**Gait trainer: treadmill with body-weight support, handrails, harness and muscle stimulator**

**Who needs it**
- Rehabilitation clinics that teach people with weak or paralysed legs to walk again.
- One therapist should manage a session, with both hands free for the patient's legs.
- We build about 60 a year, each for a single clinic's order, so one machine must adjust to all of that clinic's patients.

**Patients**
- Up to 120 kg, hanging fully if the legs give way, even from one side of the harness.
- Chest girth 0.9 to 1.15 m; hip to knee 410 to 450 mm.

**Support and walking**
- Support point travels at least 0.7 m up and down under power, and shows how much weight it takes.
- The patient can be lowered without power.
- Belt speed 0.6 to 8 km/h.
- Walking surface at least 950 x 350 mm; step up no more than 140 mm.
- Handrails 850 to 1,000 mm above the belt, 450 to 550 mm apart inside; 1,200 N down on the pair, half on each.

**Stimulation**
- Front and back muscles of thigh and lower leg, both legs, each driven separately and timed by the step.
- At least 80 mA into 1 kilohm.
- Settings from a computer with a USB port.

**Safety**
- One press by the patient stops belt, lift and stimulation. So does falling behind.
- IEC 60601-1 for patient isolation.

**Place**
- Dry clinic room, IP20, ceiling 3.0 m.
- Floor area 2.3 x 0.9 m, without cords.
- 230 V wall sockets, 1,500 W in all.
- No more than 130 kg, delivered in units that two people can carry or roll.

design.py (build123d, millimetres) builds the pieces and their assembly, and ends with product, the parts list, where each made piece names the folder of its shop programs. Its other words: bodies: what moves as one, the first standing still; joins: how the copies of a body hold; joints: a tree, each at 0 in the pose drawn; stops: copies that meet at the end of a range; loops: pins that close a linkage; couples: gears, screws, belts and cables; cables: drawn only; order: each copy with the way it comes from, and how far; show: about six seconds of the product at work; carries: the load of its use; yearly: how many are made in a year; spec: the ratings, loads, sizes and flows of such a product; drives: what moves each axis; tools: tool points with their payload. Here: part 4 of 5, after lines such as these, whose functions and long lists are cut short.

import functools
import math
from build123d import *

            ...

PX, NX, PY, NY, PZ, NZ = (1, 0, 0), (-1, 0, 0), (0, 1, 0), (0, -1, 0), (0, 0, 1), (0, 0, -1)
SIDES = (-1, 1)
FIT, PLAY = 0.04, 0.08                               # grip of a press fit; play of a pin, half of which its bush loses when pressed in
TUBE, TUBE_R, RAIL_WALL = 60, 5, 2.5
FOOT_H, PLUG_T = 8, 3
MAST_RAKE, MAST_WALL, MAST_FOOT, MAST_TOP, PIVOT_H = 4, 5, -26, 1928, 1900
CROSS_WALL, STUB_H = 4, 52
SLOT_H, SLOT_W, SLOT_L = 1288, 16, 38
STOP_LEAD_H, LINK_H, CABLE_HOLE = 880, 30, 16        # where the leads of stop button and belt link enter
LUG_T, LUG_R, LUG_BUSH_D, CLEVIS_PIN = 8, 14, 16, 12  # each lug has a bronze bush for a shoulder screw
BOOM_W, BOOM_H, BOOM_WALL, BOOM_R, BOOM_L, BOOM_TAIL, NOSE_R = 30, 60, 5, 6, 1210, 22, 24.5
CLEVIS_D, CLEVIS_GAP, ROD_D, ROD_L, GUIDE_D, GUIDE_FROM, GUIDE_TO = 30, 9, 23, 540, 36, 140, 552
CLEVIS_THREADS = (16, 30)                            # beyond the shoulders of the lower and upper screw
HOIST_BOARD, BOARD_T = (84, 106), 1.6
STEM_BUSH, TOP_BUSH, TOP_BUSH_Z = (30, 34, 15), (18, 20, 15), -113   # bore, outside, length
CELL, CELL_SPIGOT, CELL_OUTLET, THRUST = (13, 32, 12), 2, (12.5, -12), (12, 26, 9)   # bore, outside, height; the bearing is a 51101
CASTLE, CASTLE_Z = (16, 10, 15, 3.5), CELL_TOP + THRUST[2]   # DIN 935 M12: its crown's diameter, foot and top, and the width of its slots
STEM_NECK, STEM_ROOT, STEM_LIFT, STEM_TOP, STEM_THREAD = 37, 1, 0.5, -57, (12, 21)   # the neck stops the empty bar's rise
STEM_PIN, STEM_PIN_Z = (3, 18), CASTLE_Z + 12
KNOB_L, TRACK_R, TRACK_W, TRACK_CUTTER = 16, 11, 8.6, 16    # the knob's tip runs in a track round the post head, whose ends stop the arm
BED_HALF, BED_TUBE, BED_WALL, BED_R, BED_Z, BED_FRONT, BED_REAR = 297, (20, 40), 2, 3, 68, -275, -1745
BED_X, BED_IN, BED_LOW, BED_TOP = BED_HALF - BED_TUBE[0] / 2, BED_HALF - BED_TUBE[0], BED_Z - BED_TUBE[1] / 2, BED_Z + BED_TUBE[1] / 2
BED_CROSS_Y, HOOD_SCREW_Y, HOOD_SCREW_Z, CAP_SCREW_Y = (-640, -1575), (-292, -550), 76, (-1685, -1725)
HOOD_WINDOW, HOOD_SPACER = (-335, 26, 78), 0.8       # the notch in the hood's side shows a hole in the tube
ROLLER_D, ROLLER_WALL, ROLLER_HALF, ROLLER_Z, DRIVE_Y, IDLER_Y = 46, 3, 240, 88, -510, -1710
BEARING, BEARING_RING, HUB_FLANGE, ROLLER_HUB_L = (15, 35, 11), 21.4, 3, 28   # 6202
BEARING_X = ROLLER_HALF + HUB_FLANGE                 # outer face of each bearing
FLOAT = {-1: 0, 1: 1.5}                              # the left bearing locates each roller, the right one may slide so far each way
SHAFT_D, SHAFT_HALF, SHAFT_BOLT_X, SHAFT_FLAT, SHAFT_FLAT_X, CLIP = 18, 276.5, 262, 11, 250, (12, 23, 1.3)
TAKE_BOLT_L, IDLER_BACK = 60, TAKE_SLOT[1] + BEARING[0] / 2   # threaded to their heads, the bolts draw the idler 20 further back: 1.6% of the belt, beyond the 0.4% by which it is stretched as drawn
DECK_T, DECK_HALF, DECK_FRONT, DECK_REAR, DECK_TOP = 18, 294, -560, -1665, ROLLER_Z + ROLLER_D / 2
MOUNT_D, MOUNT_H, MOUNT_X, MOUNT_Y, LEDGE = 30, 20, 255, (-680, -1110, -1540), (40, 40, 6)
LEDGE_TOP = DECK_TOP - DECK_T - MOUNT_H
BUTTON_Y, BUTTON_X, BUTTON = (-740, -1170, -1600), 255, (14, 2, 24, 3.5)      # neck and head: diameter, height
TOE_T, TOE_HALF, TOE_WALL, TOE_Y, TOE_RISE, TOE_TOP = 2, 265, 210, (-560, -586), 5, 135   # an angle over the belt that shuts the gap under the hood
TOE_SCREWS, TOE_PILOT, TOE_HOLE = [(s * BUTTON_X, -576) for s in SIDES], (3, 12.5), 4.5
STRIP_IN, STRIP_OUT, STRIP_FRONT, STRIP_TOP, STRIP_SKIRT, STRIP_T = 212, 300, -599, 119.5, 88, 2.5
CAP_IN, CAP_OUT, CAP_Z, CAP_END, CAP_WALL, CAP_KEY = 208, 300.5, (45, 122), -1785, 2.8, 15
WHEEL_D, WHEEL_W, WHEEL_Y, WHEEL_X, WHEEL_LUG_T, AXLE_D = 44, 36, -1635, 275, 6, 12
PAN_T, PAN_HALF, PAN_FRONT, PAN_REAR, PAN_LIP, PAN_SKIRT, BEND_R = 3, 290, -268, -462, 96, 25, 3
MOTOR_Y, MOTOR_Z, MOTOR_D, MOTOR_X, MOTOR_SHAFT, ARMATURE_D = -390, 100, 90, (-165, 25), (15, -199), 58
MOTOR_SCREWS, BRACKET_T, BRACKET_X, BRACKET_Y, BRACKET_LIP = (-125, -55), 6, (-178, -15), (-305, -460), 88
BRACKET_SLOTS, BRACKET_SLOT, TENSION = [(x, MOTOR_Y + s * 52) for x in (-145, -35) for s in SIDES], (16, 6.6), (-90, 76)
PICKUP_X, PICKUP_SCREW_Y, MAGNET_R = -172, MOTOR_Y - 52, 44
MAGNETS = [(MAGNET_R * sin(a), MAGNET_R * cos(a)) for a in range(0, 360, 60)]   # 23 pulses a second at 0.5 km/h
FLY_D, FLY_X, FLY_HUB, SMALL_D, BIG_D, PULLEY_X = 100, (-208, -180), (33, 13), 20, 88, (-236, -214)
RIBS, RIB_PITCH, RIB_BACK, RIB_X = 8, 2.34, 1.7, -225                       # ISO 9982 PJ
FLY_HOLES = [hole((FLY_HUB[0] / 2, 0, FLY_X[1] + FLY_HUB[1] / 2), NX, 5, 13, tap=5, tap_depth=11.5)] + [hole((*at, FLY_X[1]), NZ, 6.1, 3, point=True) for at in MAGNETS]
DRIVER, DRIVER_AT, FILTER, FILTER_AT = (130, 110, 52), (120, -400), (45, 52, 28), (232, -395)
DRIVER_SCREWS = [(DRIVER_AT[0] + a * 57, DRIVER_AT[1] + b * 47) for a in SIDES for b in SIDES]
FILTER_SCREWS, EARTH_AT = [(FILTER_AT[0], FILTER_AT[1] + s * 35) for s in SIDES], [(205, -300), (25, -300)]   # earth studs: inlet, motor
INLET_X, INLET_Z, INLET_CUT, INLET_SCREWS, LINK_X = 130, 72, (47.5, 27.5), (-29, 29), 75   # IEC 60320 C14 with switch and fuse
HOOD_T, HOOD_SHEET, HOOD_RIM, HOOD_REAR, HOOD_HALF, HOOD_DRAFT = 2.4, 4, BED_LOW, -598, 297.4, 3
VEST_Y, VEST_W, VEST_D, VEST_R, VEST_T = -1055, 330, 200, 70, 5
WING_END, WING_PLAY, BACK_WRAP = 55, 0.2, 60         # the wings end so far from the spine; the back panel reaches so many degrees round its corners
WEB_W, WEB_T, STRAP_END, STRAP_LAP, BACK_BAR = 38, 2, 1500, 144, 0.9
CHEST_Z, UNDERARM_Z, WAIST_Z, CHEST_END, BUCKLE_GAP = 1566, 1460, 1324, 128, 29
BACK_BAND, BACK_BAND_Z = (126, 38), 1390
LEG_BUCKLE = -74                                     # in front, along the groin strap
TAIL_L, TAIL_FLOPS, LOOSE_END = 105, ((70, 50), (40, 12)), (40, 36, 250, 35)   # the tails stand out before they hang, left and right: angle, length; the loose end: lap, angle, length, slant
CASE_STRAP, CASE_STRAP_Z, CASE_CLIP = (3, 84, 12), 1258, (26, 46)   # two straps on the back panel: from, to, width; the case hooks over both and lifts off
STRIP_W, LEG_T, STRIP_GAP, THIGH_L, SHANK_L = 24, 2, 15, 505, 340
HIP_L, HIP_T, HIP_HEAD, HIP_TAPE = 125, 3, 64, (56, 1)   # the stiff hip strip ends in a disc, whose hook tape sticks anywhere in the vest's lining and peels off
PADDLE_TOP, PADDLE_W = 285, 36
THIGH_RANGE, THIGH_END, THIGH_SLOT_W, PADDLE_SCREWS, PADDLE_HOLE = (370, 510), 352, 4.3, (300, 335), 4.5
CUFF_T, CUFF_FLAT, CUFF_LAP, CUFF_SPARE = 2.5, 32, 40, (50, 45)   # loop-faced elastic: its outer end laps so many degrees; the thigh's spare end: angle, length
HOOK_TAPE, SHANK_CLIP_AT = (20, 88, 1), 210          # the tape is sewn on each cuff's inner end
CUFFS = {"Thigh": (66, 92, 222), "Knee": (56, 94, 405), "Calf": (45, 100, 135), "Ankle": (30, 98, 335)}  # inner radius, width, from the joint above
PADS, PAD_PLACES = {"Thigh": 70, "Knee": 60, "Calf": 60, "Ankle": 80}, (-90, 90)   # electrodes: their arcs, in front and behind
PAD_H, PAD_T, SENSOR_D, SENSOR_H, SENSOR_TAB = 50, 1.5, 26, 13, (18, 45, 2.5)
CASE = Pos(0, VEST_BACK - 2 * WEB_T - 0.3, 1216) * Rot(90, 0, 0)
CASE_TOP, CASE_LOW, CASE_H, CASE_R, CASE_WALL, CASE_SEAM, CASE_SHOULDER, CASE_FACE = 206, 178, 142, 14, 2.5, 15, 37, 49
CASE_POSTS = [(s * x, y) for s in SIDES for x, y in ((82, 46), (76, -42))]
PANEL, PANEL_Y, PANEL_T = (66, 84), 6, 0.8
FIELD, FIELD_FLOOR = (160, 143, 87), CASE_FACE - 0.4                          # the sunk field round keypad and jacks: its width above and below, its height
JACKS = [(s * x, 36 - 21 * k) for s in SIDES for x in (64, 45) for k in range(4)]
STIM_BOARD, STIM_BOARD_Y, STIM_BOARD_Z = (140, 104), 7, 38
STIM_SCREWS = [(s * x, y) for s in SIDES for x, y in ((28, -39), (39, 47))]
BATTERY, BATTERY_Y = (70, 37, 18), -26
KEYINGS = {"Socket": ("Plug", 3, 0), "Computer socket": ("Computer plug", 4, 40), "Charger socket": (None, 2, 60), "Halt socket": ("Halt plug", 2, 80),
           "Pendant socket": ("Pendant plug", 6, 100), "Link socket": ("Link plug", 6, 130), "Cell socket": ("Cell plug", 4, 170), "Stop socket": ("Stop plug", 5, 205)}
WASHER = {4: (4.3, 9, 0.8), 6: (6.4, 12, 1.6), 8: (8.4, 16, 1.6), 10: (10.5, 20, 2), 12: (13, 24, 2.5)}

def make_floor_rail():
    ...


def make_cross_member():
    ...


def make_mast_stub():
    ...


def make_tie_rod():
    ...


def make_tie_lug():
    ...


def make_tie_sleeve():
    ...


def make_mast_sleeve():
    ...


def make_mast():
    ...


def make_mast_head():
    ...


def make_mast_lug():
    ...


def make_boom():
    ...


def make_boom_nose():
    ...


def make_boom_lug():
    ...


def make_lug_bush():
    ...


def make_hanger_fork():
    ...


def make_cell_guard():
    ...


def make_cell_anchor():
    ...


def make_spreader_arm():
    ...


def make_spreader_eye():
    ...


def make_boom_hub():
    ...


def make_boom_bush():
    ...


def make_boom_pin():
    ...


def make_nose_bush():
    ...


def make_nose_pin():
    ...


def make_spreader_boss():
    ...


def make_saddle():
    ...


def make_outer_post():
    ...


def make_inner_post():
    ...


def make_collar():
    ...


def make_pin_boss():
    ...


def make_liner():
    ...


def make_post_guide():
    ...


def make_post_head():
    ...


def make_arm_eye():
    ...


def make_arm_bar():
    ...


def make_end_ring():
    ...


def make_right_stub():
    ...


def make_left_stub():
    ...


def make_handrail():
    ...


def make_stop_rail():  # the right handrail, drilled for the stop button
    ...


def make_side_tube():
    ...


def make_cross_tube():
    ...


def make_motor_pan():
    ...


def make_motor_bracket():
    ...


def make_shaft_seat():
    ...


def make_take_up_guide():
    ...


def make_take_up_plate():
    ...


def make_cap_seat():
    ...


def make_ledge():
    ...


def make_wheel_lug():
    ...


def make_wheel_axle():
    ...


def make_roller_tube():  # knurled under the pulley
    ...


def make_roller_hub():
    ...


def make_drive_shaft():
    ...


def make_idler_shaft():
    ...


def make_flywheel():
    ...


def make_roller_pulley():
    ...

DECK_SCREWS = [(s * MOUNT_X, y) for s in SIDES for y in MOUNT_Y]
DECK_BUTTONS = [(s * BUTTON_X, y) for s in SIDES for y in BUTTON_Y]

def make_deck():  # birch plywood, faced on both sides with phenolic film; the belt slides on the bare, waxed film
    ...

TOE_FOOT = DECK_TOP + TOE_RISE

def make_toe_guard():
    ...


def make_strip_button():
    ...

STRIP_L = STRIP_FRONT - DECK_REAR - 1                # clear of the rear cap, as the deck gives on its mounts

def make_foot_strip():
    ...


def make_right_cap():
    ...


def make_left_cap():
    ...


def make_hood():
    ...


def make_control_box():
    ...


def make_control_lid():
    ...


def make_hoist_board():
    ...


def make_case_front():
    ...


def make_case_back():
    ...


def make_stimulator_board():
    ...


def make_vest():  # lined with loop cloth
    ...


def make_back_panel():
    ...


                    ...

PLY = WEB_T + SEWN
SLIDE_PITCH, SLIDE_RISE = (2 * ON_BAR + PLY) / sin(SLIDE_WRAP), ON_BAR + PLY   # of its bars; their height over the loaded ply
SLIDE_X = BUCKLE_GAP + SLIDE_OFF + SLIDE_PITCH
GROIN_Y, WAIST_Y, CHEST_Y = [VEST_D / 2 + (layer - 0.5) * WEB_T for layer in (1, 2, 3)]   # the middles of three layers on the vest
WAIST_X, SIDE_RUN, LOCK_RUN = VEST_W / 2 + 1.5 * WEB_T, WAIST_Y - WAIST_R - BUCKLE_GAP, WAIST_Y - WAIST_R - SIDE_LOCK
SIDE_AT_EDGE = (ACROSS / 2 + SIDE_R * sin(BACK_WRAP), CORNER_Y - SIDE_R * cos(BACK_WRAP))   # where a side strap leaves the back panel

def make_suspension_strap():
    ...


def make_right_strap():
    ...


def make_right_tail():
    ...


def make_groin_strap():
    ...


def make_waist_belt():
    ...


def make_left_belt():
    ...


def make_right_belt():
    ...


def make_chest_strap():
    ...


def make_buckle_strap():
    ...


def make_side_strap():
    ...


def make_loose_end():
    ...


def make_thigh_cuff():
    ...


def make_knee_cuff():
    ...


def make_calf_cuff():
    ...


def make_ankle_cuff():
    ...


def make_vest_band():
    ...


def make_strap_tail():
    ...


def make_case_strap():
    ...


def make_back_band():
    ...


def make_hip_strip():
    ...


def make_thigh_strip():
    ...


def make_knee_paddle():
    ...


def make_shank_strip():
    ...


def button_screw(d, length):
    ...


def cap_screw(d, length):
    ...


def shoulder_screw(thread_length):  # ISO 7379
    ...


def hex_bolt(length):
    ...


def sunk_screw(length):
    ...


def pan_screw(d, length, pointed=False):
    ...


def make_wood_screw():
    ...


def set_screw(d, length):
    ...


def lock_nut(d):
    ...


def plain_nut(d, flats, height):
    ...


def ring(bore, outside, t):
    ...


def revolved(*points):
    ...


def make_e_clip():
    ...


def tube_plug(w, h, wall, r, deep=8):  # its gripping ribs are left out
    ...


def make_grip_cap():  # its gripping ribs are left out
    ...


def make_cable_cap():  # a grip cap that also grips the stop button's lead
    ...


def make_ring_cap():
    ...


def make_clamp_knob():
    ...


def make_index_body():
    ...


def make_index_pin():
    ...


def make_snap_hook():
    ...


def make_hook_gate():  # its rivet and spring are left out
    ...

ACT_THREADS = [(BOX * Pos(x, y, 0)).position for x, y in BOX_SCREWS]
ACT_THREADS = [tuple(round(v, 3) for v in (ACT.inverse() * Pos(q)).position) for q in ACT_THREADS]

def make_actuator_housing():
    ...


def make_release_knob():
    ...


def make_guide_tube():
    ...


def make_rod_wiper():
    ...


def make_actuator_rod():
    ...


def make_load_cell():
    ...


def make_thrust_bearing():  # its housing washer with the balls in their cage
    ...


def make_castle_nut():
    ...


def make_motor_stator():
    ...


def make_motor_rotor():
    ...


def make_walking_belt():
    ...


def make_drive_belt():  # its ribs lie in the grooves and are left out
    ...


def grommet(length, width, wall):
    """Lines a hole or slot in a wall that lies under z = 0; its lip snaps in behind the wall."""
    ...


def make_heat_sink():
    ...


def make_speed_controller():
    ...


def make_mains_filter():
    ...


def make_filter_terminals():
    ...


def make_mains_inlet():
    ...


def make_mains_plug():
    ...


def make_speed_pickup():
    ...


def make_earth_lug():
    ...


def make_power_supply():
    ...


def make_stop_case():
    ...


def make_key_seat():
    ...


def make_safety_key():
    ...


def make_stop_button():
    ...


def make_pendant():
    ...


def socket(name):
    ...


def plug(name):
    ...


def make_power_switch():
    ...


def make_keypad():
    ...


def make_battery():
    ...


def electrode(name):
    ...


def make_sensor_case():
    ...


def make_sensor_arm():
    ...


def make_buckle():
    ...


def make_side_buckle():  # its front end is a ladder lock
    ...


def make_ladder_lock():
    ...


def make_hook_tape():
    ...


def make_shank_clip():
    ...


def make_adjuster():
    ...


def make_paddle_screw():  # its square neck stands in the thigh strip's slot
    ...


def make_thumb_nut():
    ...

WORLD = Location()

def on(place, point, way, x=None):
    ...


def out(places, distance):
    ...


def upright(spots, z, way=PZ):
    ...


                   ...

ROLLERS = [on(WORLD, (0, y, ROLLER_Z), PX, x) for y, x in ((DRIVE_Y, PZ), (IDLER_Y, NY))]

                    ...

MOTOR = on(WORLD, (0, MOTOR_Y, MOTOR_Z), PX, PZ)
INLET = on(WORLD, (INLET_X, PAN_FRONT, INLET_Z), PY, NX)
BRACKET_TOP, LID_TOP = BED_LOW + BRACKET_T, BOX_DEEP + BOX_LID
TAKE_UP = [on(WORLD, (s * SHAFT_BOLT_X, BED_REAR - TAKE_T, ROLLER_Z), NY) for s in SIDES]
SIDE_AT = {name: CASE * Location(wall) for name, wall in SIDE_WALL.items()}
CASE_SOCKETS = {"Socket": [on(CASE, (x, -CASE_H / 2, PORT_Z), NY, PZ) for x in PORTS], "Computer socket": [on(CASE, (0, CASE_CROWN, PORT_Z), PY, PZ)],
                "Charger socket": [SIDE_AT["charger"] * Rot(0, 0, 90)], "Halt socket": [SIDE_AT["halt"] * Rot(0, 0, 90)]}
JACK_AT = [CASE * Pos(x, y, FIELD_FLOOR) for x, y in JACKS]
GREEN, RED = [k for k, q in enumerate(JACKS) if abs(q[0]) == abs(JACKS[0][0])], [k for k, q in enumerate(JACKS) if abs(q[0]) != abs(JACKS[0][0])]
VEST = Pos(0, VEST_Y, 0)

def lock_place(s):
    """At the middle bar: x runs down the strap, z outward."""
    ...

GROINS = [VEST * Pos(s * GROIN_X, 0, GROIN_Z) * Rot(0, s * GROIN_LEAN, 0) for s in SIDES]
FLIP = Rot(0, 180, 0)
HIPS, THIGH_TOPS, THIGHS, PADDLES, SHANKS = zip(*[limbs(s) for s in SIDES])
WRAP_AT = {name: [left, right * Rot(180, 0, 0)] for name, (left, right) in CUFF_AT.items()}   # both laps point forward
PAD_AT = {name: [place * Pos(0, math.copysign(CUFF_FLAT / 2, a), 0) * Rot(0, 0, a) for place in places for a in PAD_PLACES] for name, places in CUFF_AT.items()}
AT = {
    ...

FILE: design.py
    "Clinch nut": upright(BRACKET_SLOTS, BED_LOW - PAN_T, NZ),
    "Deck mount": upright(DECK_SCREWS, LEDGE_TOP),
    "Deck": [Pos(0, 0, DECK_TOP)],
    "Deck screw": upright(DECK_SCREWS, DECK_TOP),
    "Guard spacer": upright(TOE_SCREWS, DECK_TOP),
    "Guard screw": upright(TOE_SCREWS, TOE_FOOT + TOE_T),
    "Strip button": upright(DECK_BUTTONS, DECK_TOP),
    "Button screw": upright(DECK_BUTTONS, DECK_TOP + BUTTON[1] + BUTTON[3]),
    "Foot strip": [Pos(0, STRIP_FRONT - STRIP_L / 2, 0) * turned_for(s) for s in SIDES],
    "Cap screw": upright([(s * BED_X, y) for s in SIDES for y in CAP_SCREW_Y], CAP_Z[0], NZ),
    "Hood spacer": [on(WORLD, (s * BED_HALF, y, HOOD_SCREW_Z), (s, 0, 0)) for s in SIDES for y in HOOD_SCREW_Y],
    "Hood screw": [on(WORLD, (s * (HOOD_HALF + HOOD_T + (BED_TOP - HOOD_SCREW_Z + 4) * tan(HOOD_DRAFT)), y, HOOD_SCREW_Z), (s, 0, 0)) for s in SIDES for y in HOOD_SCREW_Y],
    "Roller tube": ROLLERS,
    "Roller hub": roller_ends(BEARING_X - ROLLER_HUB_L),
    "Bearing": roller_ends(BEARING_X - BEARING[2]),
    "Shaft clip": [place * Pos(0, 0, FLOAT[s]) for place, s in zip(roller_ends(BEARING_X), SIDES * 2)],
    "Shaft screw": upright([(s * SHAFT_BOLT_X, DRIVE_Y) for s in SIDES], ROLLER_Z + SHAFT_FLAT / 2),
    "Take-up washer": TAKE_UP,
    "Take-up bolt": out(TAKE_UP, WASHER[8][2]),   # adjusters, like the tension screw: they carry only the belt's pull, 500 N each
    "Drive belt": [Pos(RIB_X, 0, 0)],
    "Motor": [MOTOR],
    "Flywheel screw": [on(MOTOR, FLY_HOLES[0]["at"], PX)],
    "Magnet": [on(MOTOR, (*at, FLY_X[1] - 3), PZ) for at in MAGNETS],
    "Motor screw": upright([(x, MOTOR_Y) for x in MOTOR_SCREWS], BED_LOW, NZ),
    "Bracket washer": upright(BRACKET_SLOTS, BRACKET_TOP),
    "Bracket screw": upright(BRACKET_SLOTS, BRACKET_TOP + WASHER[6][2]),
    "Tension screw": [on(WORLD, (TENSION[0], PAN_FRONT, TENSION[1]), PY)],
    "Speed pickup": [Pos(PICKUP_X, PICKUP_SCREW_Y, BRACKET_TOP)],
    "Pickup screw": [Pos(PICKUP_X, PICKUP_SCREW_Y, BRACKET_TOP + 3)],
    "Speed controller": [Pos(*DRIVER_AT, BED_LOW)],
    "Mains filter": [Pos(*FILTER_AT, BED_LOW)],
    "Earth stud": upright(EARTH_AT, BED_LOW - PAN_T),
    "Earth lug": [Pos(*at, BED_LOW) for at in EARTH_AT],
    "Earth nut": upright(EARTH_AT, BED_LOW + 0.8),
    "Pan screw": upright(DRIVER_SCREWS, BED_LOW + 3) + upright(FILTER_SCREWS, BED_LOW + 1),
    "Mains inlet": [INLET],
    "Inlet screw": [INLET * Pos(x, 0, 2.5) for x in INLET_SCREWS],
    "Mains plug": [INLET * Pos(-9, 0, 2.5)],

    "Vest": [VEST],
    "Suspension strap": [strap_place(-1)],
    "Right strap": [strap_place(1)],
    "Ladder lock": [lock_place(s) for s in SIDES],
    "Groin strap": GROINS,
    "Vest band": GROINS,
    "Leg buckle": [on(place, (0, GROIN_Y + WEB_T / 2, LEG_BUCKLE), PY, PZ) for place in GROINS],
    "Leg slide": [on(place, (0, GROIN_Y + SLIDE_RISE, LEG_BUCKLE - SLIDE_X), PY, PZ) for place in GROINS],
    "Back band": [on(VEST, (-BACK_BAND[0] / 2, -VEST_D / 2, BACK_BAND_Z), NY, PX)],
    "Waist belt": [VEST * Pos(0, 0, z) for z in (WAIST_Z, UNDERARM_Z)],
    "Side strap": [VEST * Pos(0, 0, UNDERARM_Z) * turn for turn in (FLIP, WORLD)],
    "Left belt": [VEST * Pos(0, 0, WAIST_Z) * FLIP],
    "Right belt": out([VEST], WAIST_Z),
    "Chest strap": out([VEST], CHEST_Z),
    "Buckle strap": [VEST * Pos(0, 0, CHEST_Z) * FLIP],
    "Loose end": [VEST * Pos(*SIDE_AT_EDGE, UNDERARM_Z) * Rot(0, 0, BACK_WRAP - 90) * Pos(PLY + WEB_T / 2, -3, 0) * Rot(LOOSE_END[3], 0, 0) * Pos(0, 0, WEB_W / 2)],
    "Case strap": [VEST * Pos(0, 0, CASE_STRAP_Z) * turn for turn in (FLIP, WORLD)],
    "Buckle": [on(VEST, (0, -y - WEB_T / 2, z), NY, PX) for y, z in ((CHEST_Y, CHEST_Z), (WAIST_Y, WAIST_Z))],
    "Side buckle": [on(VEST, (s * (WAIST_X + WEB_T / 2), 0, z), (s, 0, 0), PY) for z in (WAIST_Z, UNDERARM_Z) for s in SIDES],
    "Adjuster": [on(VEST, (x, -y - SLIDE_RISE, z), NY, PX) for x, y, z in ((SLIDE_X, CHEST_Y, CHEST_Z), (-SLIDE_X, WAIST_Y, WAIST_Z))],
    "Hip strip": [hip * Pos(-HIP_L, 0, LEG_T - HIP_T) for hip in HIPS],
    "Hip tape": [hip * Pos(-HIP_L, 0, LEG_T) for hip in HIPS],
    "Thigh strip": THIGH_TOPS,
    "Knee paddle": [limb * Pos(PADDLE_TOP, 0, 0) for limb in PADDLES],
    "Paddle screw": [on(limb, (x, 0, 0), NZ, PX) for limb in THIGHS for x in PADDLE_SCREWS],
    "Thumb nut": [limb * Pos(x, 0, LEG_T) for limb in PADDLES for x in PADDLE_SCREWS],
    "Shank strip": [limb * Pos(STRIP_GAP, 0, 0) for limb in SHANKS],
    "Sensor case": out(HIPS, LEG_T) + [limb * Pos(THIGH_L, 0, LEG_T) for limb in PADDLES],
    "Sensor arm": out(THIGH_TOPS + SHANKS, LEG_T),
    "Shank clip": [limb * Pos(SHANK_CLIP_AT, 0, LEG_T) for limb in SHANKS],
    **{name + " cuff": places for name, places in WRAP_AT.items()},
    "Hook tape": [on(place, (CUFFS[name][0] + CUFF_T, (HOOK_TAPE[0] - CUFF_FLAT) / 2, 0), PX, PY) for name, places in WRAP_AT.items() for place in places],
    **{name + " electrode": places for name, places in PAD_AT.items()},
    "Case": [CASE],
    "Case screw": [on(CASE, (x, y, CASE_SEAM - 3), NZ) for x, y in CASE_POSTS],
    "Keypad": [CASE * Pos(0, PANEL_Y, FIELD_FLOOR)],
    "Battery": [CASE * Pos(0, BATTERY_Y, CASE_WALL)],
    "Power switch": [SIDE_AT["switch"]],
    "Stimulator board": [CASE * Pos(0, STIM_BOARD_Y, STIM_BOARD_Z) * Rot(0, 180, 0)],
    "Board screw": [on(CASE, (x, y, STIM_BOARD_Z - BOARD_T), NZ) for x, y in STIM_SCREWS],
    "Green jack": [JACK_AT[k] for k in GREEN],
    "Red jack": [JACK_AT[k] for k in RED],
    "Lead plug": out(JACK_AT, 1.5),
}
for name, like in {"Guide tube": "Actuator", "Rod wiper": "Actuator", "Actuator rod": "Actuator", "Control lid": "Control box", "Cell anchor": "Hanger fork",
                   "Cell guard": "Hanger fork", "Spreader boss": "Hanger fork", "Key seat": "Stop case", "Hook gate": "Snap hook", "Filter terminals": "Mains filter", "Inner ring": "Bearing", "Motor rotor": "Motor", "Flywheel": "Motor", "Heat sink": "Speed controller", "Case back": "Case",
                   "Back panel": "Vest", "Strap tail": "Suspension strap", "Right tail": "Right strap"}.items():
    AT[name] = AT[like]
AT.update({name: [WORLD] for name in ("Motor bracket", "Walking belt", "Toe guard", "Hood", "Left cap", "Right cap")})
AT.update({"Drive shaft": ROLLERS[:1], "Idler shaft": ROLLERS[1:], "Roller pulley": ROLLERS[:1]})


def copies(name, piece):
    return [place * piece for place in AT[name]]


if __name__ == "__main__":
    jack = revolved((0, -14), (0.75, -14), (0.75, -10), (3, -10), (3, 0), (4.5, 0), (4.5, 1.5), (2, 1.5), (2, -7), (0, -7))  # 2 mm touch-proof
    assembly = Compound(children=[
        *copies("Floor rail", make_floor_rail()),  # Floor rail
        *copies("Cross member", make_cross_member()),  # Cross member
        *copies("Mast stub", make_mast_stub()),  # Mast stub
        *copies("Rail plug", tube_plug(TUBE, TUBE, RAIL_WALL, TUBE_R)),  # Rail plug
        *copies("Stub plug", tube_plug(TUBE, TUBE, CROSS_WALL, TUBE_R + 1, 5)),  # Stub plug
        *copies("Rivet nut", revolved((4, -15), (5.5, -15), (5.5, 0), (7.5, 0), (7.5, 1.5), (4, 1.5))),  # Rivet nut
        *copies("Levelling foot", revolved((0, -24), (4, -24), (4, 0), (18, 0), (20, 2), (20, FOOT_H - 1.5), (0, FOOT_H - 1.5))),  # Levelling foot
        *copies("Tie rod", make_tie_rod()),  # Tie rod
        *copies("Tie lug", make_tie_lug()),  # Tie lug
        *copies("Tie sleeve", make_tie_sleeve()),  # Tie sleeve
        *copies("Mast sleeve", make_mast_sleeve()),  # Mast sleeve
        *copies("Tie screw", button_screw(8, 80)),  # Tie screw
        *copies("Mast", make_mast()),  # Mast
        *copies("Mast head", make_mast_head()),  # Mast head
        *copies("Mast lug", make_mast_lug()),  # Mast lug
        *copies("Mast washer", ring(*WASHER[12])),  # Mast washer
        *copies("Mast bolt", hex_bolt(140)),  # Mast bolt
        *copies("Mast nut", lock_nut(12)),  # Mast nut
        *copies("Stop case", make_stop_case()),  # Stop case
        *copies("Stop button", make_stop_button()),  # Stop button
        *copies("Key seat", make_key_seat()),  # Key seat
        *copies("Safety key", make_safety_key()),  # Safety key
        *copies("Stop screw", pan_screw(4, 8)),  # Stop screw
        *copies("Pendant", make_pendant()),  # Pendant
        *copies("Grommet", grommet(CABLE_HOLE, CABLE_HOLE, MAST_WALL)),  # Grommet
        *copies("Boom grommet", grommet(CABLE_HOLE, CABLE_HOLE, BOOM_WALL)),  # Boom grommet
        *copies("Slot grommet", grommet(SLOT_L, SLOT_W, MAST_WALL)),  # Slot grommet
        *copies("Boom", make_boom()),  # Boom
        *copies("Boom nose", make_boom_nose()),  # Boom nose
        *copies("Boom lug", make_boom_lug()),  # Boom lug
        *copies("Boom hub", make_boom_hub()),  # Boom hub
        *copies("Boom bush", make_boom_bush()),  # Boom bush
        *copies("Boom pin", make_boom_pin()),  # Boom pin
        *copies("Pivot washer", ring(*WASHER[10])),  # Pivot washer
        *copies("Pivot screw", button_screw(10, 16)),  # Pivot screw
        *copies("Nose bush", make_nose_bush()),  # Nose bush
        *copies("Actuator", make_actuator_housing()),  # Actuator
        *copies("Guide tube", make_guide_tube()),  # Guide tube
        *copies("Rod wiper", make_rod_wiper()),  # Rod wiper
        *copies("Actuator rod", make_actuator_rod()),  # Actuator rod
        *copies("Release knob", make_release_knob()),  # Release knob
        *copies("Lug bush", make_lug_bush()),  # Lug bush
        *copies("Clevis bolt", shoulder_screw(CLEVIS_THREADS[0])),  # Clevis bolt
        *copies("Rod bolt", shoulder_screw(CLEVIS_THREADS[1])),  # Rod bolt
        *copies("Clevis nut", lock_nut(10)),  # Clevis nut
        *copies("Control box", make_control_box()),  # Control box
        *copies("Control lid", make_control_lid()),  # Control lid
        *copies("Box screw", pan_screw(4, 10)),  # Box screw
        *copies("Power supply", make_power_supply()),  # Power supply
        *copies("Supply screw", pan_screw(2.9, 9.5, True)),  # Supply screw
        *copies("Hoist board", make_hoist_board()),  # Hoist board
        *copies("Lid screw", pan_screw(3.5, 16, True)),  # Lid screw
        *copies("Cable gland", revolved((3.3, -8), (6, -8), (6, 0), (8, 0), (8, 3.5), (6, 3.5), (6, 5.5), (8.4, 5.5), (8.4, 16), (6, 22), (3.3, 22))),  # Cable gland
        *copies("Fuse holder", revolved((0, -22), (4.5, -22), (4.5, -10), (6, -10), (6, 0), (9, 0), (9, 4), (0, 4))),  # Fuse holder
        *copies("Gland nut", plain_nut(12, 18, 6)),  # Gland nut
        *copies("Socket", socket("Socket")),  # Socket
        *copies("Computer socket", socket("Computer socket")),  # Computer socket
        *copies("Charger socket", socket("Charger socket")),  # Charger socket
        *copies("Halt socket", socket("Halt socket")),  # Halt socket
        *copies("Pendant socket", socket("Pendant socket")),  # Pendant socket
        *copies("Link socket", socket("Link socket")),  # Link socket
        *copies("Cell socket", socket("Cell socket")),  # Cell socket
        *copies("Stop socket", socket("Stop socket")),  # Stop socket
        *copies("Socket nut", plain_nut(10, 16, 5)),  # Socket nut
        *copies("Plug", plug("Socket")),  # Plug
        *copies("Computer plug", plug("Computer socket")),  # Computer plug
        *copies("Halt plug", plug("Halt socket")),  # Halt plug
        *copies("Pendant plug", plug("Pendant socket")),  # Pendant plug
        *copies("Link plug", plug("Link socket")),  # Link plug
        *copies("Cell plug", plug("Cell socket")),  # Cell plug
        *copies("Stop plug", plug("Stop socket")),  # Stop plug
        *copies("Hanger fork", make_hanger_fork()),  # Hanger fork
        *copies("Nose pin", make_nose_pin()),  # Nose pin
        *copies("Nose washer", ring(6.4, 18, 1.6)),  # Nose washer
        *copies("Nose screw", button_screw(6, 12)),  # Nose screw
        *copies("Cell anchor", make_cell_anchor()),  # Cell anchor
        *copies("Anchor screw", button_screw(8, 12)),  # Anchor screw
        *copies("Stem bush", ring(STEM_BUSH[0], STEM_BUSH[1] + FIT, STEM_BUSH[2])),  # Stem bush
        *copies("Top bush", ring(TOP_BUSH[0], TOP_BUSH[1] + FIT, TOP_BUSH[2])),  # Top bush
        *copies("Load cell", make_load_cell()),  # Load cell

        *copies("Cell guard", make_cell_guard()),  # Cell guard
        *copies("Thrust bearing", make_thrust_bearing()),  # Thrust bearing
        *copies("Thrust race", ring(THRUST[0] + FIT, THRUST[1], THRUST[2] / 3)),  # Thrust race
        *copies("Castle nut", make_castle_nut()),  # Castle nut
        *copies("Stem pin", ring(STEM_PIN[0] - 1.2, STEM_PIN[0] + FIT, STEM_PIN[1])),  # Stem pin
        *copies("Spreader boss", make_spreader_boss()),  # Spreader boss
        *copies("Spreader arm", make_spreader_arm()),  # Spreader arm
        *copies("Spreader eye", make_spreader_eye()),  # Spreader eye
        *copies("Eye washer", ring(*WASHER[10])),  # Eye washer
        *copies("Eye screw", button_screw(10, 16)),  # Eye screw
        *copies("Snap hook", make_snap_hook()),  # Snap hook
        *copies("Hook gate", make_hook_gate()),  # Hook gate
        *copies("Saddle", make_saddle()),  # Saddle
        *copies("Saddle screw", button_screw(8, 80)),  # Saddle screw
        *copies("Saddle nut", lock_nut(8)),  # Saddle nut
        *copies("Outer post", make_outer_post()),  # Outer post
        *copies("Collar", make_collar()),  # Collar
        *copies("Liner", make_liner()),  # Liner
        *copies("Liner screw", set_screw(4, 6)),  # Liner screw
        *copies("Pin boss", make_pin_boss()),  # Pin boss
        *copies("Index body", make_index_body()),  # Index body
        *copies("Index pin", make_index_pin()),  # Index pin
        *copies("Inner post", make_inner_post()),  # Inner post
        *copies("Post guide", make_post_guide()),  # Post guide
        *copies("Guide pin", revolved((0, 0), (2, 0), (2, 35), (0, 35))),  # Guide pin
        *copies("Post head", make_post_head()),  # Post head
        *copies("Arm eye", make_arm_eye()),  # Arm eye
        *copies("Arm bar", make_arm_bar()),  # Arm bar
        *copies("Clamp knob", make_clamp_knob()),  # Clamp knob
        *copies("End ring", make_end_ring()),  # End ring
        *copies("Ring screw", button_screw(6, 16)),  # Ring screw
        *copies("Ring cap", make_ring_cap()),  # Ring cap
        *copies("Left stub", make_left_stub()),  # Left stub
        *copies("Right stub", make_right_stub()),  # Right stub
        *copies("Handrail", make_handrail()),  # Handrail
        *copies("Stop rail", make_stop_rail()),  # Stop rail
        *copies("Grip cap", make_grip_cap()),  # Grip cap
        *copies("Cable cap", make_cable_cap()),  # Cable cap
        *copies("Side tube", make_side_tube()),  # Side tube
        *copies("Cross tube", make_cross_tube()),  # Cross tube
        *copies("Cross plug", tube_plug(*BED_TUBE[::-1], BED_WALL, BED_R)),  # Cross plug
        *copies("Motor pan", make_motor_pan()),  # Motor pan
        *copies("Shaft seat", make_shaft_seat()),  # Shaft seat
        *copies("Take-up guide", make_take_up_guide()),  # Take-up guide
        *copies("Take-up plate", make_take_up_plate()),  # Take-up plate
        *copies("Cap seat", make_cap_seat()),  # Cap seat
        *copies("Ledge", make_ledge()),  # Ledge
        *copies("Wheel lug", make_wheel_lug()),  # Wheel lug
        *copies("Wheel axle", make_wheel_axle()),  # Wheel axle
        *copies("Wheel", revolved((6, 0), (19, 0), (22, 3), (22, WHEEL_W - 3), (19, WHEEL_W), (15, WHEEL_W), (14, WHEEL_W - 3), (10, WHEEL_W - 3), (9, WHEEL_W), (6, WHEEL_W))),  # Wheel
        *copies("Wheel washer", ring(*WASHER[8])),  # Wheel washer
        *copies("Wheel screw", button_screw(8, 55)),  # Wheel screw
        *copies("Wheel nut", lock_nut(8)),  # Wheel nut
        *copies("Front foot", revolved((0, -16), (4, -16), (4, 0), (20, 0), (17, BED_LOW - PAN_T), (0, BED_LOW - PAN_T))),  # Front foot
        *copies("Foot nut", lock_nut(8)),  # Foot nut
        *copies("Clinch nut", revolved((3, -0.9), (4.35, -0.9), (4.35, 0), (5.5, 0), (5.5, 4), (3, 4))),  # Clinch nut
        *copies("Deck mount", revolved((0, -8), (3, -8), (3, 0), (MOUNT_D / 2, 0), (MOUNT_D / 2, MOUNT_H), (3, MOUNT_H), (3, MOUNT_H - 12), (0, MOUNT_H - 12))),  # Deck mount
        *copies("Deck", make_deck()),  # Deck
        *copies("Deck screw", sunk_screw(25)),  # Deck screw
        *copies("Guard spacer", ring(4.3, 10, TOE_RISE)),  # Guard spacer
        *copies("Toe guard", make_toe_guard()),  # Toe guard
        *copies("Guard screw", pan_screw(4.2, 19, True)),  # Guard screw
        *copies("Strip button", make_strip_button()),  # Strip button
        *copies("Button screw", make_wood_screw()),  # Button screw
        *copies("Foot strip", make_foot_strip()),  # Foot strip
        *copies("Left cap", make_left_cap()),  # Left cap
        *copies("Right cap", make_right_cap()),  # Right cap
        *copies("Cap screw", pan_screw(4.2, 13, True)),  # Cap screw
        *copies("Hood", make_hood()),  # Hood
        *copies("Hood spacer", ring(4.3, 9, HOOD_SPACER)),  # Hood spacer
        *copies("Hood screw", pan_screw(4.2, 16, True)),  # Hood screw
        *copies("Roller tube", make_roller_tube()),  # Roller tube
        *copies("Roller hub", make_roller_hub()),  # Roller hub
        *copies("Bearing", ring(BEARING_RING + 0.5, *BEARING[1:])),  # Bearing
        *copies("Inner ring", ring(BEARING[0], BEARING_RING, BEARING[2])),  # Inner ring
        *copies("Shaft clip", make_e_clip()),  # Shaft clip
        *copies("Drive shaft", make_drive_shaft()),  # Drive shaft
        *copies("Idler shaft", make_idler_shaft()),  # Idler shaft
        *copies("Roller pulley", make_roller_pulley()),  # Roller pulley
        *copies("Shaft screw", cap_screw(6, 25)),  # Shaft screw
        *copies("Take-up washer", ring(*WASHER[8])),  # Take-up washer
        *copies("Take-up bolt", cap_screw(8, TAKE_BOLT_L)),  # Take-up bolt
        *copies("Walking belt", make_walking_belt()),  # Walking belt
        *copies("Drive belt", make_drive_belt()),  # Drive belt
        *copies("Motor", make_motor_stator()),  # Motor
        *copies("Motor rotor", make_motor_rotor()),  # Motor rotor
        *copies("Flywheel", make_flywheel()),  # Flywheel
        *copies("Flywheel screw", set_screw(5, 10)),  # Flywheel screw
        *copies("Magnet", revolved((0, 0), (3, 0), (3, 3), (0, 3))),  # Magnet
        *copies("Motor bracket", make_motor_bracket()),  # Motor bracket
        *copies("Motor screw", sunk_screw(16)),  # Motor screw
        *copies("Bracket washer", ring(*WASHER[6])),  # Bracket washer
        *copies("Bracket screw", button_screw(6, 16)),  # Bracket screw
        *copies("Tension screw", button_screw(6, 50)),  # Tension screw
        *copies("Speed pickup", make_speed_pickup()),  # Speed pickup
        *copies("Pickup screw", pan_screw(4, 8)),  # Pickup screw
        *copies("Speed controller", make_speed_controller()),  # Speed controller
        *copies("Heat sink", make_heat_sink()),  # Heat sink
        *copies("Mains filter", make_mains_filter()),  # Mains filter
        *copies("Filter terminals", make_filter_terminals()),  # Filter terminals
        *copies("Earth lug", make_earth_lug()),  # Earth lug
        *copies("Earth stud", revolved((0, 0), (2, 0), (2, 10), (0, 10))),  # Earth stud
        *copies("Earth nut", plain_nut(4, 7, 3.2)),  # Earth nut
        *copies("Pan screw", pan_screw(3, 8)),  # Pan screw
        *copies("Mains inlet", make_mains_inlet()),  # Mains inlet
        *copies("Inlet screw", pan_screw(3, 8)),  # Inlet screw
        *copies("Mains plug", make_mains_plug()),  # Mains plug
        *copies("Vest", make_vest()),  # Vest
        *copies("Back panel", make_back_panel()),  # Back panel
        *copies("Suspension strap", make_suspension_strap()),  # Suspension strap
        *copies("Strap tail", make_strap_tail()),  # Strap tail
        *copies("Right strap", make_right_strap()),  # Right strap
        *copies("Right tail", make_right_tail()),  # Right tail
        *copies("Ladder lock", make_ladder_lock()),  # Ladder lock
        *copies("Groin strap", make_groin_strap()),  # Groin strap
        *copies("Waist belt", make_waist_belt()),  # Waist belt
        *copies("Side strap", make_side_strap()),  # Side strap
        *copies("Left belt", make_left_belt()),  # Left belt
        *copies("Right belt", make_right_belt()),  # Right belt
        *copies("Chest strap", make_chest_strap()),  # Chest strap
        *copies("Buckle strap", make_buckle_strap()),  # Buckle strap
        *copies("Vest band", make_vest_band()),  # Vest band
        *copies("Back band", make_back_band()),  # Back band
        *copies("Loose end", make_loose_end()),  # Loose end
        *copies("Case strap", make_case_strap()),  # Case strap
        *copies("Buckle", make_buckle()),  # Buckle
        *copies("Side buckle", make_side_buckle()),  # Side buckle
        *copies("Adjuster", make_adjuster()),  # Adjuster
        *copies("Leg buckle", make_buckle()),  # Leg buckle
        *copies("Leg slide", make_adjuster()),  # Leg slide
        *copies("Hip strip", make_hip_strip()),  # Hip strip
        *copies("Hip tape", revolved((0, 0), (HIP_TAPE[0] / 2, 0), (HIP_TAPE[0] / 2, HIP_TAPE[1]), (0, HIP_TAPE[1]))),  # Hip tape
        *copies("Thigh strip", make_thigh_strip()),  # Thigh strip
        *copies("Knee paddle", make_knee_paddle()),  # Knee paddle
        *copies("Paddle screw", make_paddle_screw()),  # Paddle screw
        *copies("Thumb nut", make_thumb_nut()),  # Thumb nut
        *copies("Shank strip", make_shank_strip()),  # Shank strip
        *copies("Sensor case", make_sensor_case()),  # Sensor case
        *copies("Sensor arm", make_sensor_arm()),  # Sensor arm
        *copies("Shank clip", make_shank_clip()),  # Shank clip
        *copies("Thigh cuff", make_thigh_cuff()),  # Thigh cuff
        *copies("Knee cuff", make_knee_cuff()),  # Knee cuff
        *copies("Calf cuff", make_calf_cuff()),  # Calf cuff
        *copies("Ankle cuff", make_ankle_cuff()),  # Ankle cuff
        *copies("Hook tape", make_hook_tape()),  # Hook tape
        *copies("Thigh electrode", electrode("Thigh")),  # Thigh electrode
        *copies("Knee electrode", electrode("Knee")),  # Knee electrode
        *copies("Calf electrode", electrode("Calf")),  # Calf electrode
        *copies("Ankle electrode", electrode("Ankle")),  # Ankle electrode
        *copies("Case", make_case_front()),  # Case
        *copies("Case back", make_case_back()),  # Case back
        *copies("Case screw", pan_screw(2.9, 13, True)),  # Case screw
        *copies("Keypad", make_keypad()),  # Keypad
        *copies("Battery", make_battery()),  # Battery
        *copies("Power switch", make_power_switch()),  # Power switch
        *copies("Stimulator board", make_stimulator_board()),  # Stimulator board
        *copies("Board screw", pan_screw(2.9, 9.5, True)),  # Board screw
        *copies("Green jack", jack),  # Green jack
        *copies("Red jack", jack),  # Red jack
        *copies("Lead plug", revolved((0, -8), (2 + FIT, -8), (2 + FIT, 0), (3.6, 0), (3.6, 9), (2, 14), (0, 14))),  # Lead plug
    ])


# ================================================================ the product
def n(name, *numbers):
    """Copies of a piece by number; all of them if no number is given."""
    return [f"{name}-{k}" for k in numbers or range(1, len(AT[name]) + 1)]


def every(*names):
    return [copy for name in names for copy in n(name)]


def xyz(v): return [round(c, 3) for c in v]
def point(place, x=0, y=0, z=0): return xyz((place * Pos(x, y, z)).position)
def way(place, v=PZ): return [round(c, 6) for c in (place * Pos(*v)).position - place.position]


def made(material, finish, *names, **more):
    return {name: {"folder": name.lower().replace(" ", "_").replace("-", "_"), "material": material, "finish": finish, **more} for name in names}


def bought(what, material, finish, grams, **more):
    return {"bought": what, "material": material, "finish": finish, "grams": grams, **more}


def thread(male, d, pitch, start, end):
    start, end = [(0, 0, v) if isinstance(v, (int, float)) else v for v in (start, end)]
    return {"male": male, "d": d, "pitch": pitch, "from": list(start), "to": list(end)}


def pairs(a, b, kind):
    b = b * len(a) if len(b) == 1 else b
    return [[x, y, kind] for x, y in zip(a, b, strict=True)]


def twice(items): return [item for item in items for _ in SIDES]


def put(names, direction=None, travel=60, **more):
    names = [names] if isinstance(names, str) else names
    return {"put": names, **({"from": list(direction), "travel": travel} if direction else {}), **more}


def axial(name, *numbers, travel=40, v=PZ):
    """Steps that bring copies in along their own axes."""
    ways = {}
    for copy in n(name, *numbers):
        ways.setdefault(tuple(way(AT[name][int(copy.rpartition("-")[2]) - 1], v)), []).append(copy)
    return [put(names, direction, travel) for direction, names in ways.items()]


def group(name, *steps):
    return {"group": name, "steps": [one for step in steps for one in (step if isinstance(step, list) else [step])]}


def laid(names, how="threaded"):
    return [put(name, in_place=how) for name in names]


WHITE, GREY, BLACK, PALE, CLOTH = "#e6e4d8 paint", "#8d9092 paint", "#1d1d1d plastic", "#d6d3c0 plastic", "#161616 fabric"
S235, S355, FREE, INOX, BRONZE, POM = "mild steel S235", "structural steel S355", "free-cutting steel 11SMnPb30", "stainless steel 304", "phosphor bronze", "acetal (POM)"
ACTUATOR = ("linear actuator 24 V 6 A, 8 kN, push only, 231 between its limits, 6 mm/s, worm gear and lead screw with safety nut, wrap-spring brake, two limit switches, "
            "and a red pull knob that lets the load sink through the brake without power, IPX4")
BELT_MOTOR, CONTROLLER = "permanent-magnet DC motor 180 V 1100 W 4700 rpm with fan and thermal switch", "PWM speed controller 230 V to 180 V DC 12 A, with speed feedback, adjustable speed limit, braking and stop relay"
PLUNGER, SENSOR = "index plunger M12x1.5, hardened pin 6, with its spring and a rest position that holds it out", "angle sensor, potentiometer 10k 5 V"
STOPPER = "emergency stop switch for a rail of 32, mushroom 40, latching, 2 NC, 24 V 2 A, each in series with a reed contact that its safety key shuts"
HOOK, MAINS_FILTER = "snap hook 6 x 95 with sprung gate, for 38 webbing, 5 kN", "medical mains filter 250 V 10 A"
STANDARD = {
    "ISO7380 M8x80": ("Tie screw", "Saddle screw"), "ISO7089 M12": ("Mast washer",), "ISO4017 M12x140": ("Mast bolt",), "ISO7040 M12": ("Mast nut",),
    "ISO7045 M4x8": ("Pickup screw", "Stop screw"), "STUD M4x10": ("Earth stud",), "ISO4032 M4": ("Earth nut",), "TAPPING 4.2x19": ("Guard screw",), "ISO7089 M10": ("Pivot washer", "Eye washer"), "ISO7380 M10x16": ("Pivot screw", "Eye screw"),
    "ISO7040 M10": ("Clevis nut",), "ISO7045 M4x10": ("Box screw",),
    "TAPPING 2.9x9.5": ("Supply screw", "Board screw"), "TAPPING 3.5x16": ("Lid screw",), "TAPPING 2.9x13": ("Case screw",), "TAPPING 4.2x13": ("Cap screw",),
    "GLAND M12": ("Cable gland",), "ISO4035 M12x1.5": ("Gland nut",), "ISO4035 M10x0.75": ("Socket nut",),
    "ISO7380 M6x12": ("Nose screw",), "ISO7380 M8x12": ("Anchor screw",), "ISO7040 M8": ("Saddle nut", "Wheel nut", "Foot nut"),
    "ISO4026 M4x6": ("Liner screw",), "ISO2338 4x35": ("Guide pin",), "ISO7380 M6x16": ("Ring screw", "Bracket screw"), "ISO7089 M8": ("Wheel washer", "Take-up washer"),
    "ISO7380 M8x55": ("Wheel screw",), "CLINCH M6": ("Clinch nut",), "ISO10642 M6x25": ("Deck screw",), "WOOD 4x16": ("Button screw",), "BEARING 6202": ("Bearing", "Inner ring"),
    "DIN6799 12": ("Shaft clip",), "ISO4762 M6x25": ("Shaft screw",), "ISO4026 M5x10": ("Flywheel screw",), "MAGNET 6x3": ("Magnet",),
    "ISO10642 M6x16": ("Motor screw",), "ISO7089 M6": ("Bracket washer",), "ISO7380 M6x50": ("Tension screw",), "ISO7045 M3x8": ("Inlet screw", "Pan screw")}
MOTOR_SEAT = BRACKET_TOP - MOTOR_Z
WEBBING = ("Suspension strap", "Strap tail", "Right strap", "Right tail", "Groin strap", "Vest band", "Back band", "Waist belt", "Left belt", "Right belt", "Chest strap", "Buckle strap",
           "Side strap", "Loose end", "Case strap")   # polyester, 15 kN at a width of 38
def keying(poles, angle): return f"{poles} poles, " + (f"keys at 0 and {angle} degrees" if angle else "one key")
PIECES = {
    **made(S235, WHITE, "Floor rail", "Cell anchor", "Spreader eye", "Collar", "Pin boss"),
    **made(S355, WHITE, "Cross member", "Mast stub", "Tie sleeve", "Mast sleeve", "Mast", "Mast head", "Mast lug", "Boom", "Boom nose", "Boom lug", "Boom hub", "Spreader boss", "Spreader arm",
           "Hanger fork", "Cell guard", "Saddle", "Outer post", "Arm eye", "Arm bar", "Left stub", "Right stub", "Handrail", "Stop rail"),
    **made(S355, GREY, "Side tube", "Cross tube", "Cap seat"), **made(S235, "#1d1d1d paint", "Toe guard"),
    **made(S235, GREY, "Motor pan", "Shaft seat", "Take-up guide", "Take-up plate", "Ledge", "Wheel lug", "Tie rod", "Tie lug"),
    **made(S235, "zinc steel", "Motor bracket", "Roller tube"),
    **made("steel C45", "zinc steel", "Boom pin", "Nose pin", "Drive shaft", "Idler shaft"),
    **made(FREE, "chrome", "End ring"), **made(FREE, "zinc steel", "Wheel axle"),
    **made(INOX, "stainless steel", "Inner post", "Post head"),
    **made(BRONZE, "bronze", "Boom bush", "Nose bush", "Lug bush"),
    **made(POM, "#ecebe4 plastic", "Liner", "Post guide", "Roller hub", "Strip button"),
    **made("cast iron", "blackened steel", "Flywheel"), **made("aluminium 6061-T6", "aluminium", "Roller pulley"),
    **made("plywood", "#232323 plastic", "Deck"), **made("PVC", "#2c2c2a plastic", "Foot strip"), **made("ABS", BLACK, "Hood"),
    **made("PA12", BLACK, "Left cap", "Right cap"), **made("ABS V0", PALE, "Control box", "Control lid"), **made("PA12", "#e9e5d2 plastic", "Case", "Case back"),
    **made("FR4", "green", "Hoist board", "Stimulator board"),
    **made("fabric", "#26272a fabric", "Vest", "Back panel"),
    **made("fabric", CLOTH, *WEBBING, "Thigh cuff", "Knee cuff", "Calf cuff", "Ankle cuff"),
    **made("ABS", "#f0eee4 plastic", "Thigh strip", "Knee paddle", "Shank strip"), **made("ABS", BLACK, "Hip strip"),
    **{name: {"bought": what, **({"finish": "zinc steel"} if what.startswith("ISO") else {})} for what, names in STANDARD.items() for name in names},
    "Cable gland": {"bought": "GLAND M12", "finish": BLACK},
    "Hood screw": {"bought": "TAPPING 4.2x16", "finish": "blackened steel"},
    **{name: bought(f"shoulder screw {CLEVIS_PIN} x {CLEVIS_D}, M10 x {length}, hardened and ground", "steel", "zinc steel", 42 + length / 2, threads=[thread(True, 10, 1.5, -CLEVIS_D, -CLEVIS_D - length)])
       for name, length in zip(("Clevis bolt", "Rod bolt"), CLEVIS_THREADS)},
    "Rail plug": bought("tube plug 60 x 60 x 2.5", "LDPE", "#e0ded2 plastic", 14),
    "Stub plug": bought("tube plug 60 x 60 x 4", "LDPE", "#e0ded2 plastic", 14),
    "Cross plug": bought("tube plug 40 x 20 x 2", "LDPE", "#8d9092 plastic", 3),
    "Grip cap": bought("domed tube plug 32 x 2.5", "LDPE", "#e6e4d8 plastic", 6),
    "Cable cap": bought("domed tube plug 32 x 2.5 with a strain relief for a cable of 5", "LDPE", "#e6e4d8 plastic", 6),
    "Ring cap": bought("snap-on cover cap 32", "LDPE", BLACK, 3),
    "Rivet nut": bought("blind rivet nut M8", "steel", "zinc steel", 6, threads=[thread(False, 8, 1.25, 1.5, -15)]),
    "Levelling foot": bought("levelling foot 40, M8 x 24, with rubber sole", "steel", BLACK, 45, threads=[thread(True, 8, 1.25, 0, -24)]),
    "Nose washer": bought("washer ISO 7093 M6", "steel", "zinc steel", 3),
    "Clamp knob": bought("knurled thumb screw M8 x 16, class 8.8", "steel", "nickel", 34, threads=[thread(True, 8, 1.25, 0, -KNOB_L)]),
    "Index body": bought(PLUNGER, "steel", "zinc steel", 14, threads=[thread(True, 12, 1.5, 0, -12)]),
    "Index pin": bought(PLUNGER, "steel", "zinc steel", 38),
    "Snap hook": bought(HOOK, "stainless steel 316", "stainless steel", 42),
    "Hook gate": bought(HOOK, "stainless steel 316", "stainless steel", 13),
    "Actuator": bought(ACTUATOR, "PA6-GF30", PALE, 2300, threads=[thread(False, 4, 0.7, q, (q[0] + 10, q[1], q[2])) for q in ACT_THREADS]),
    "Guide tube": bought(ACTUATOR, "aluminium", "aluminium", 750),
    "Rod wiper": bought(ACTUATOR, "PA6", BLACK, 10),
    "Actuator rod": bought(ACTUATOR, "stainless steel 304", "stainless steel", 750),
    "Release knob": bought(ACTUATOR, "PA6", "#c0281e plastic", 9),
    "Load cell": bought("ring load cell 500 kg in compression, 32 x 13 x 12, 2 mV/V, 5 V", "stainless steel 304", "stainless steel", 55),
    **{name: bought("wrapped bronze bush ISO 3547 {} x {} x {} with a PTFE lining".format(*size), "phosphor bronze", "bronze", grams) for name, size, grams in (("Stem bush", STEM_BUSH, 25), ("Top bush", TOP_BUSH, 8))},
    **{name: bought("thrust ball bearing 51101, 12 x 26 x 9", "steel", "steel", grams) for name, grams in (("Thrust bearing", 14), ("Thrust race", 8))},
    "Castle nut": bought("castle nut DIN 935 M12, class 8", "steel", "zinc steel", 17, threads=[thread(False, STEM_THREAD[0], 1.75, 0, CASTLE[1])]),
    "Stem pin": bought("spring pin ISO 8752 {} x {}".format(*STEM_PIN), "spring steel", "blackened steel", 0.6),
    "Power supply": bought("medical power supply 230 V to 24 V 200 W, 2 x 4 inch, class II", "FR4", "#3a5f3f plastic", 190),
    "Fuse holder": bought("panel fuse holder 5 x 20 with fuse 250 V T2A", "PBT-GF30 V0", BLACK, 7, threads=[thread(True, 12, 1.5, 0, -10)]),
    **{name: bought(f"push-pull panel socket, {keying(*kind)}, M10 x 0.75", "PPSU", "#3a3f55 plastic", 3, threads=[thread(True, 10, 0.75, 0, -9)]) for name, (_, *kind) in KEYINGS.items()},
    **{name: bought(f"push-pull plug, {keying(*kind)}", "PPSU", "#9a9c9b plastic", 5) for name, *kind in KEYINGS.values() if name},
    "Computer plug": bought(f"USB to serial converter lead, 5 V levels, 5 m, with a push-pull plug, {keying(*KEYINGS['Computer socket'][1:])}", "PPSU", "#9a9c9b plastic", 5),
    "Power switch": bought("snap-in rocker switch, two poles changeover, break before make, 250 V 6 A", "PA6", BLACK, 5),
    "Stop case": bought(STOPPER, "PC", "#e3c21c plastic", 70),
    "Stop button": bought(STOPPER, "PC", "#c0281e plastic", 14),
    "Key seat": bought(STOPPER, "steel", "zinc steel", 4),
    "Safety key": bought("safety key with a magnet of 10 N and two sprung contacts, 24 V", "ABS", "#c0281e plastic", 12),
    "Pendant": bought("hand pendant with six keys, a two-line display on I2C and a magnet back of 60 N, 5 V", "ABS", PALE, 130),
    "Wheel": bought("transport wheel 44 x 36, bore 12", "PA6", BLACK, 50),
    "Front foot": bought("rubber buffer 40 x 45, M8 x 16", "rubber NR", "black rubber", 75, threads=[thread(True, 8, 1.25, 0, -16)]),
    "Deck mount": bought("rubber mount 30 x 20, M6 stud and M6 socket", "rubber NR", "black rubber", 32, threads=[thread(True, 6, 1, 0, -8), thread(False, 6, 1, MOUNT_H, MOUNT_H - 12)]),
    "Take-up bolt": bought(f"socket cap screw M8 x {TAKE_BOLT_L}, threaded up to its head, class 8.8", "steel", "zinc steel", 26, threads=[thread(True, 8, 1.25, 0, -TAKE_BOLT_L)]),
    "Walking belt": bought("treadmill belt 410 x 2535 x 1.6, PVC on polyester", "rubber", "#232220 rubber", 1900),
    "Drive belt": bought("ribbed drive belt 8 PJ 419", "rubber", "black rubber", 29),
    "Motor": bought(BELT_MOTOR, "steel", "#5d6f82 paint", 4000, threads=[thread(False, 6, 1, (MOTOR_SEAT, 0, z), (MOTOR_SEAT + 13, 0, z)) for z in MOTOR_SCREWS]),
    "Motor rotor": bought(BELT_MOTOR, "steel", "steel", 2400),
    "Speed controller": bought(CONTROLLER, "FR4", "#1f6b3a plastic", 220),
    "Heat sink": bought(CONTROLLER, "aluminium", "aluminium", 200),
    "Speed pickup": bought("Hall speed sensor 5 V", "PA6", BLACK, 6),
    "Mains filter": bought(MAINS_FILTER, "steel", "nickel", 90),
    "Filter terminals": bought(MAINS_FILTER, "PA6", BLACK, 20),
    **{name: bought(f"snap-in grommet for a hole of {CABLE_HOLE} in a wall of {wall}", "rubber EPDM", "black rubber", 1) for name, wall in (("Grommet", MAST_WALL), ("Boom grommet", BOOM_WALL))},
    "Slot grommet": bought("oval snap-in grommet 38 x 16 for a wall of 5", "rubber EPDM", "black rubber", 2),
    "Guard spacer": bought("spacer 4.3 x 10 x 5", "PA6", BLACK, 0.4),
    "Hood spacer": bought("self-adhesive spacer washer 4.3 x 9 x 0.8", "PA6", BLACK, 0.1),
    "Mains inlet": bought("mains inlet IEC 60320 C14 250 V 10 A with two-pole switch and two fuses T10A", "PA6-GF30 V0", BLACK, 35),
    "Mains plug": bought("cord plug IEC 60320 C13 250 V 10 A", "PVC", BLACK, 30),
    "Earth lug": bought("ring terminal M4 with serrated washer, for the earth wire", "copper", "tin", 1),
    "Buckle": bought("side-release buckle for 38 webbing", "acetal (POM)", BLACK, 22),
    "Side buckle": bought("side-release buckle with a ladder lock, for 38 webbing", "acetal (POM)", BLACK, 24),
    "Adjuster": bought("three-bar slide for 38 webbing", "acetal (POM)", BLACK, 4),
    "Leg buckle": bought("steel quick-release harness buckle for 38 webbing, 7 kN", "steel", "blackened steel", 85),
    "Leg slide": bought("steel three-bar slide for 38 webbing, 7 kN", "steel", "blackened steel", 20),
    "Ladder lock": bought("forged steel ladder lock for 38 webbing, 7 kN", "steel", "blackened steel", 42),
    "Hook tape": bought("hook tape 20 x 88", "fabric", CLOTH, 0.6),
    "Hip tape": bought(f"self-adhesive hook tape coin {HIP_TAPE[0]}", "fabric", CLOTH, 0.9),
    "Paddle screw": bought("square-neck screw M4 x 10 with a flat head of 12", "stainless steel 304", "stainless steel", 2, threads=[thread(True, 4, 0.7, -LEG_T, -10)]),
    "Thumb nut": bought("knurled thumb nut M4, 15 x 5", "PA6", "#f0eee4 plastic", 1, threads=[thread(False, 4, 0.7, 0, 5)]),
    "Shank clip": bought("self-adhesive cable clip 24 x 16", "PA6", "#f0eee4 plastic", 3),
    "Sensor case": bought(SENSOR, "ABS", "#2a2a2a plastic", 12),
    "Sensor arm": bought(SENSOR, "ABS", "#f0eee4 plastic", 4),
    **{name + " electrode": bought(f"conductive rubber electrode {PAD_H} x {round(math.radians(arc) * CUFFS[name][0])}", "rubber EPDM", "#303030 rubber", 5) for name, arc in PADS.items()},
    "Keypad": bought("membrane keypad, two keys and three LEDs, 5 V", "PET", "#5fcfa8 plastic", 6),
    "Battery": bought("lithium-ion battery pack 7.4 V 2600 mAh with protection and thermistor", "PVC", "#2f5fa8 plastic", 98),
    "Green jack": bought("touch-proof socket 2 mm, green, 250 V", "PA6", "#1f8a4c plastic", 1),
    "Red jack": bought("touch-proof socket 2 mm, red, 250 V", "PA6", "#c0281e plastic", 1),
    "Lead plug": bought("touch-proof plug 2 mm, 250 V", "PVC", "#33372f plastic", 1),
}
SIDE_NAMES, END_NAMES, STUBS = ("left", "right"), ("front", "rear"), ("Left stub", "Right stub")
POST_NAMES = [f"{side} {end}" for side in SIDE_NAMES for end in END_NAMES]
ALL_JACKS = [n("Green jack")[GREEN.index(k)] if k in GREEN else n("Red jack")[RED.index(k)] for k in range(len(JACKS))]
def pads(name, side): return n(name + " electrode", 2 * side + 1, 2 * side + 2)
def tape(name, side): return n("Hook tape", 2 * list(CUFFS).index(name) + side + 1)
def wrapped(side, *names): return [copy for name in names for copy in n(name + " cuff", side + 1) + tape(name, side) + pads(name, side)]
CASE_NUTS, LID_NUTS, PAN_NUT = range(1, 10), range(10, 14), 14
LID_SOCKETS, LID_PLUGS = [[f"{kind} {half}-1" for kind in ("Pendant", "Link", "Cell", "Stop")] for half in ("socket", "plug")]


BODIES = {
    "frame": [],   # with the treadmill, which its tie rod bolts between the floor rails
    "boom": every("Boom", "Boom nose", "Boom lug", "Boom hub", "Boom bush", "Nose bush", "Boom grommet") + n("Lug bush", 2),
    "actuator": every("Actuator", "Guide tube", "Rod wiper", "Clevis bolt", "Control box", "Control lid", "Box screw", "Power supply", "Supply screw", "Hoist board", "Lid screw", "Fuse holder")
    + every("Cable gland", "Gland nut") + n("Clevis nut", 1) + LID_SOCKETS + n("Socket nut", *LID_NUTS) + LID_PLUGS,
    "rod": every("Actuator rod", "Rod bolt") + n("Clevis nut", 2),
    "hanger": every("Hanger fork", "Nose pin", "Nose washer", "Nose screw", "Cell anchor", "Anchor screw", "Cell guard", "Stem bush", "Top bush", "Load cell", "Thrust bearing"),
    "spreader": every("Thrust race", "Castle nut", "Stem pin", "Spreader boss", "Spreader arm", "Spreader eye", "Eye washer", "Eye screw", "Snap hook", "Hook gate", "Vest", "Back panel", *WEBBING,
                      "Hip strip", "Hip tape", "Ladder lock", "Buckle", "Side buckle", "Adjuster", "Leg buckle", "Leg slide", "Case", "Case back", "Case screw", "Keypad", "Battery", "Power switch",
                      "Stimulator board", "Board screw", "Green jack", "Red jack", "Lead plug", *CASE_SOCKETS, "Plug", "Computer plug", "Halt plug")
    + n("Sensor case", 1, 2) + n("Socket nut", *CASE_NUTS),
    "drive roller": n("Roller tube", 1) + n("Roller hub", 1, 2) + n("Bearing", 1, 2) + n("Roller pulley"),
    "idler": n("Roller tube", 2) + n("Roller hub", 3, 4) + n("Bearing", 3, 4),
    "rotor": every("Motor rotor", "Flywheel", "Flywheel screw", "Magnet"),
    "stop button": n("Stop button"),
    "release": n("Release knob"),
}
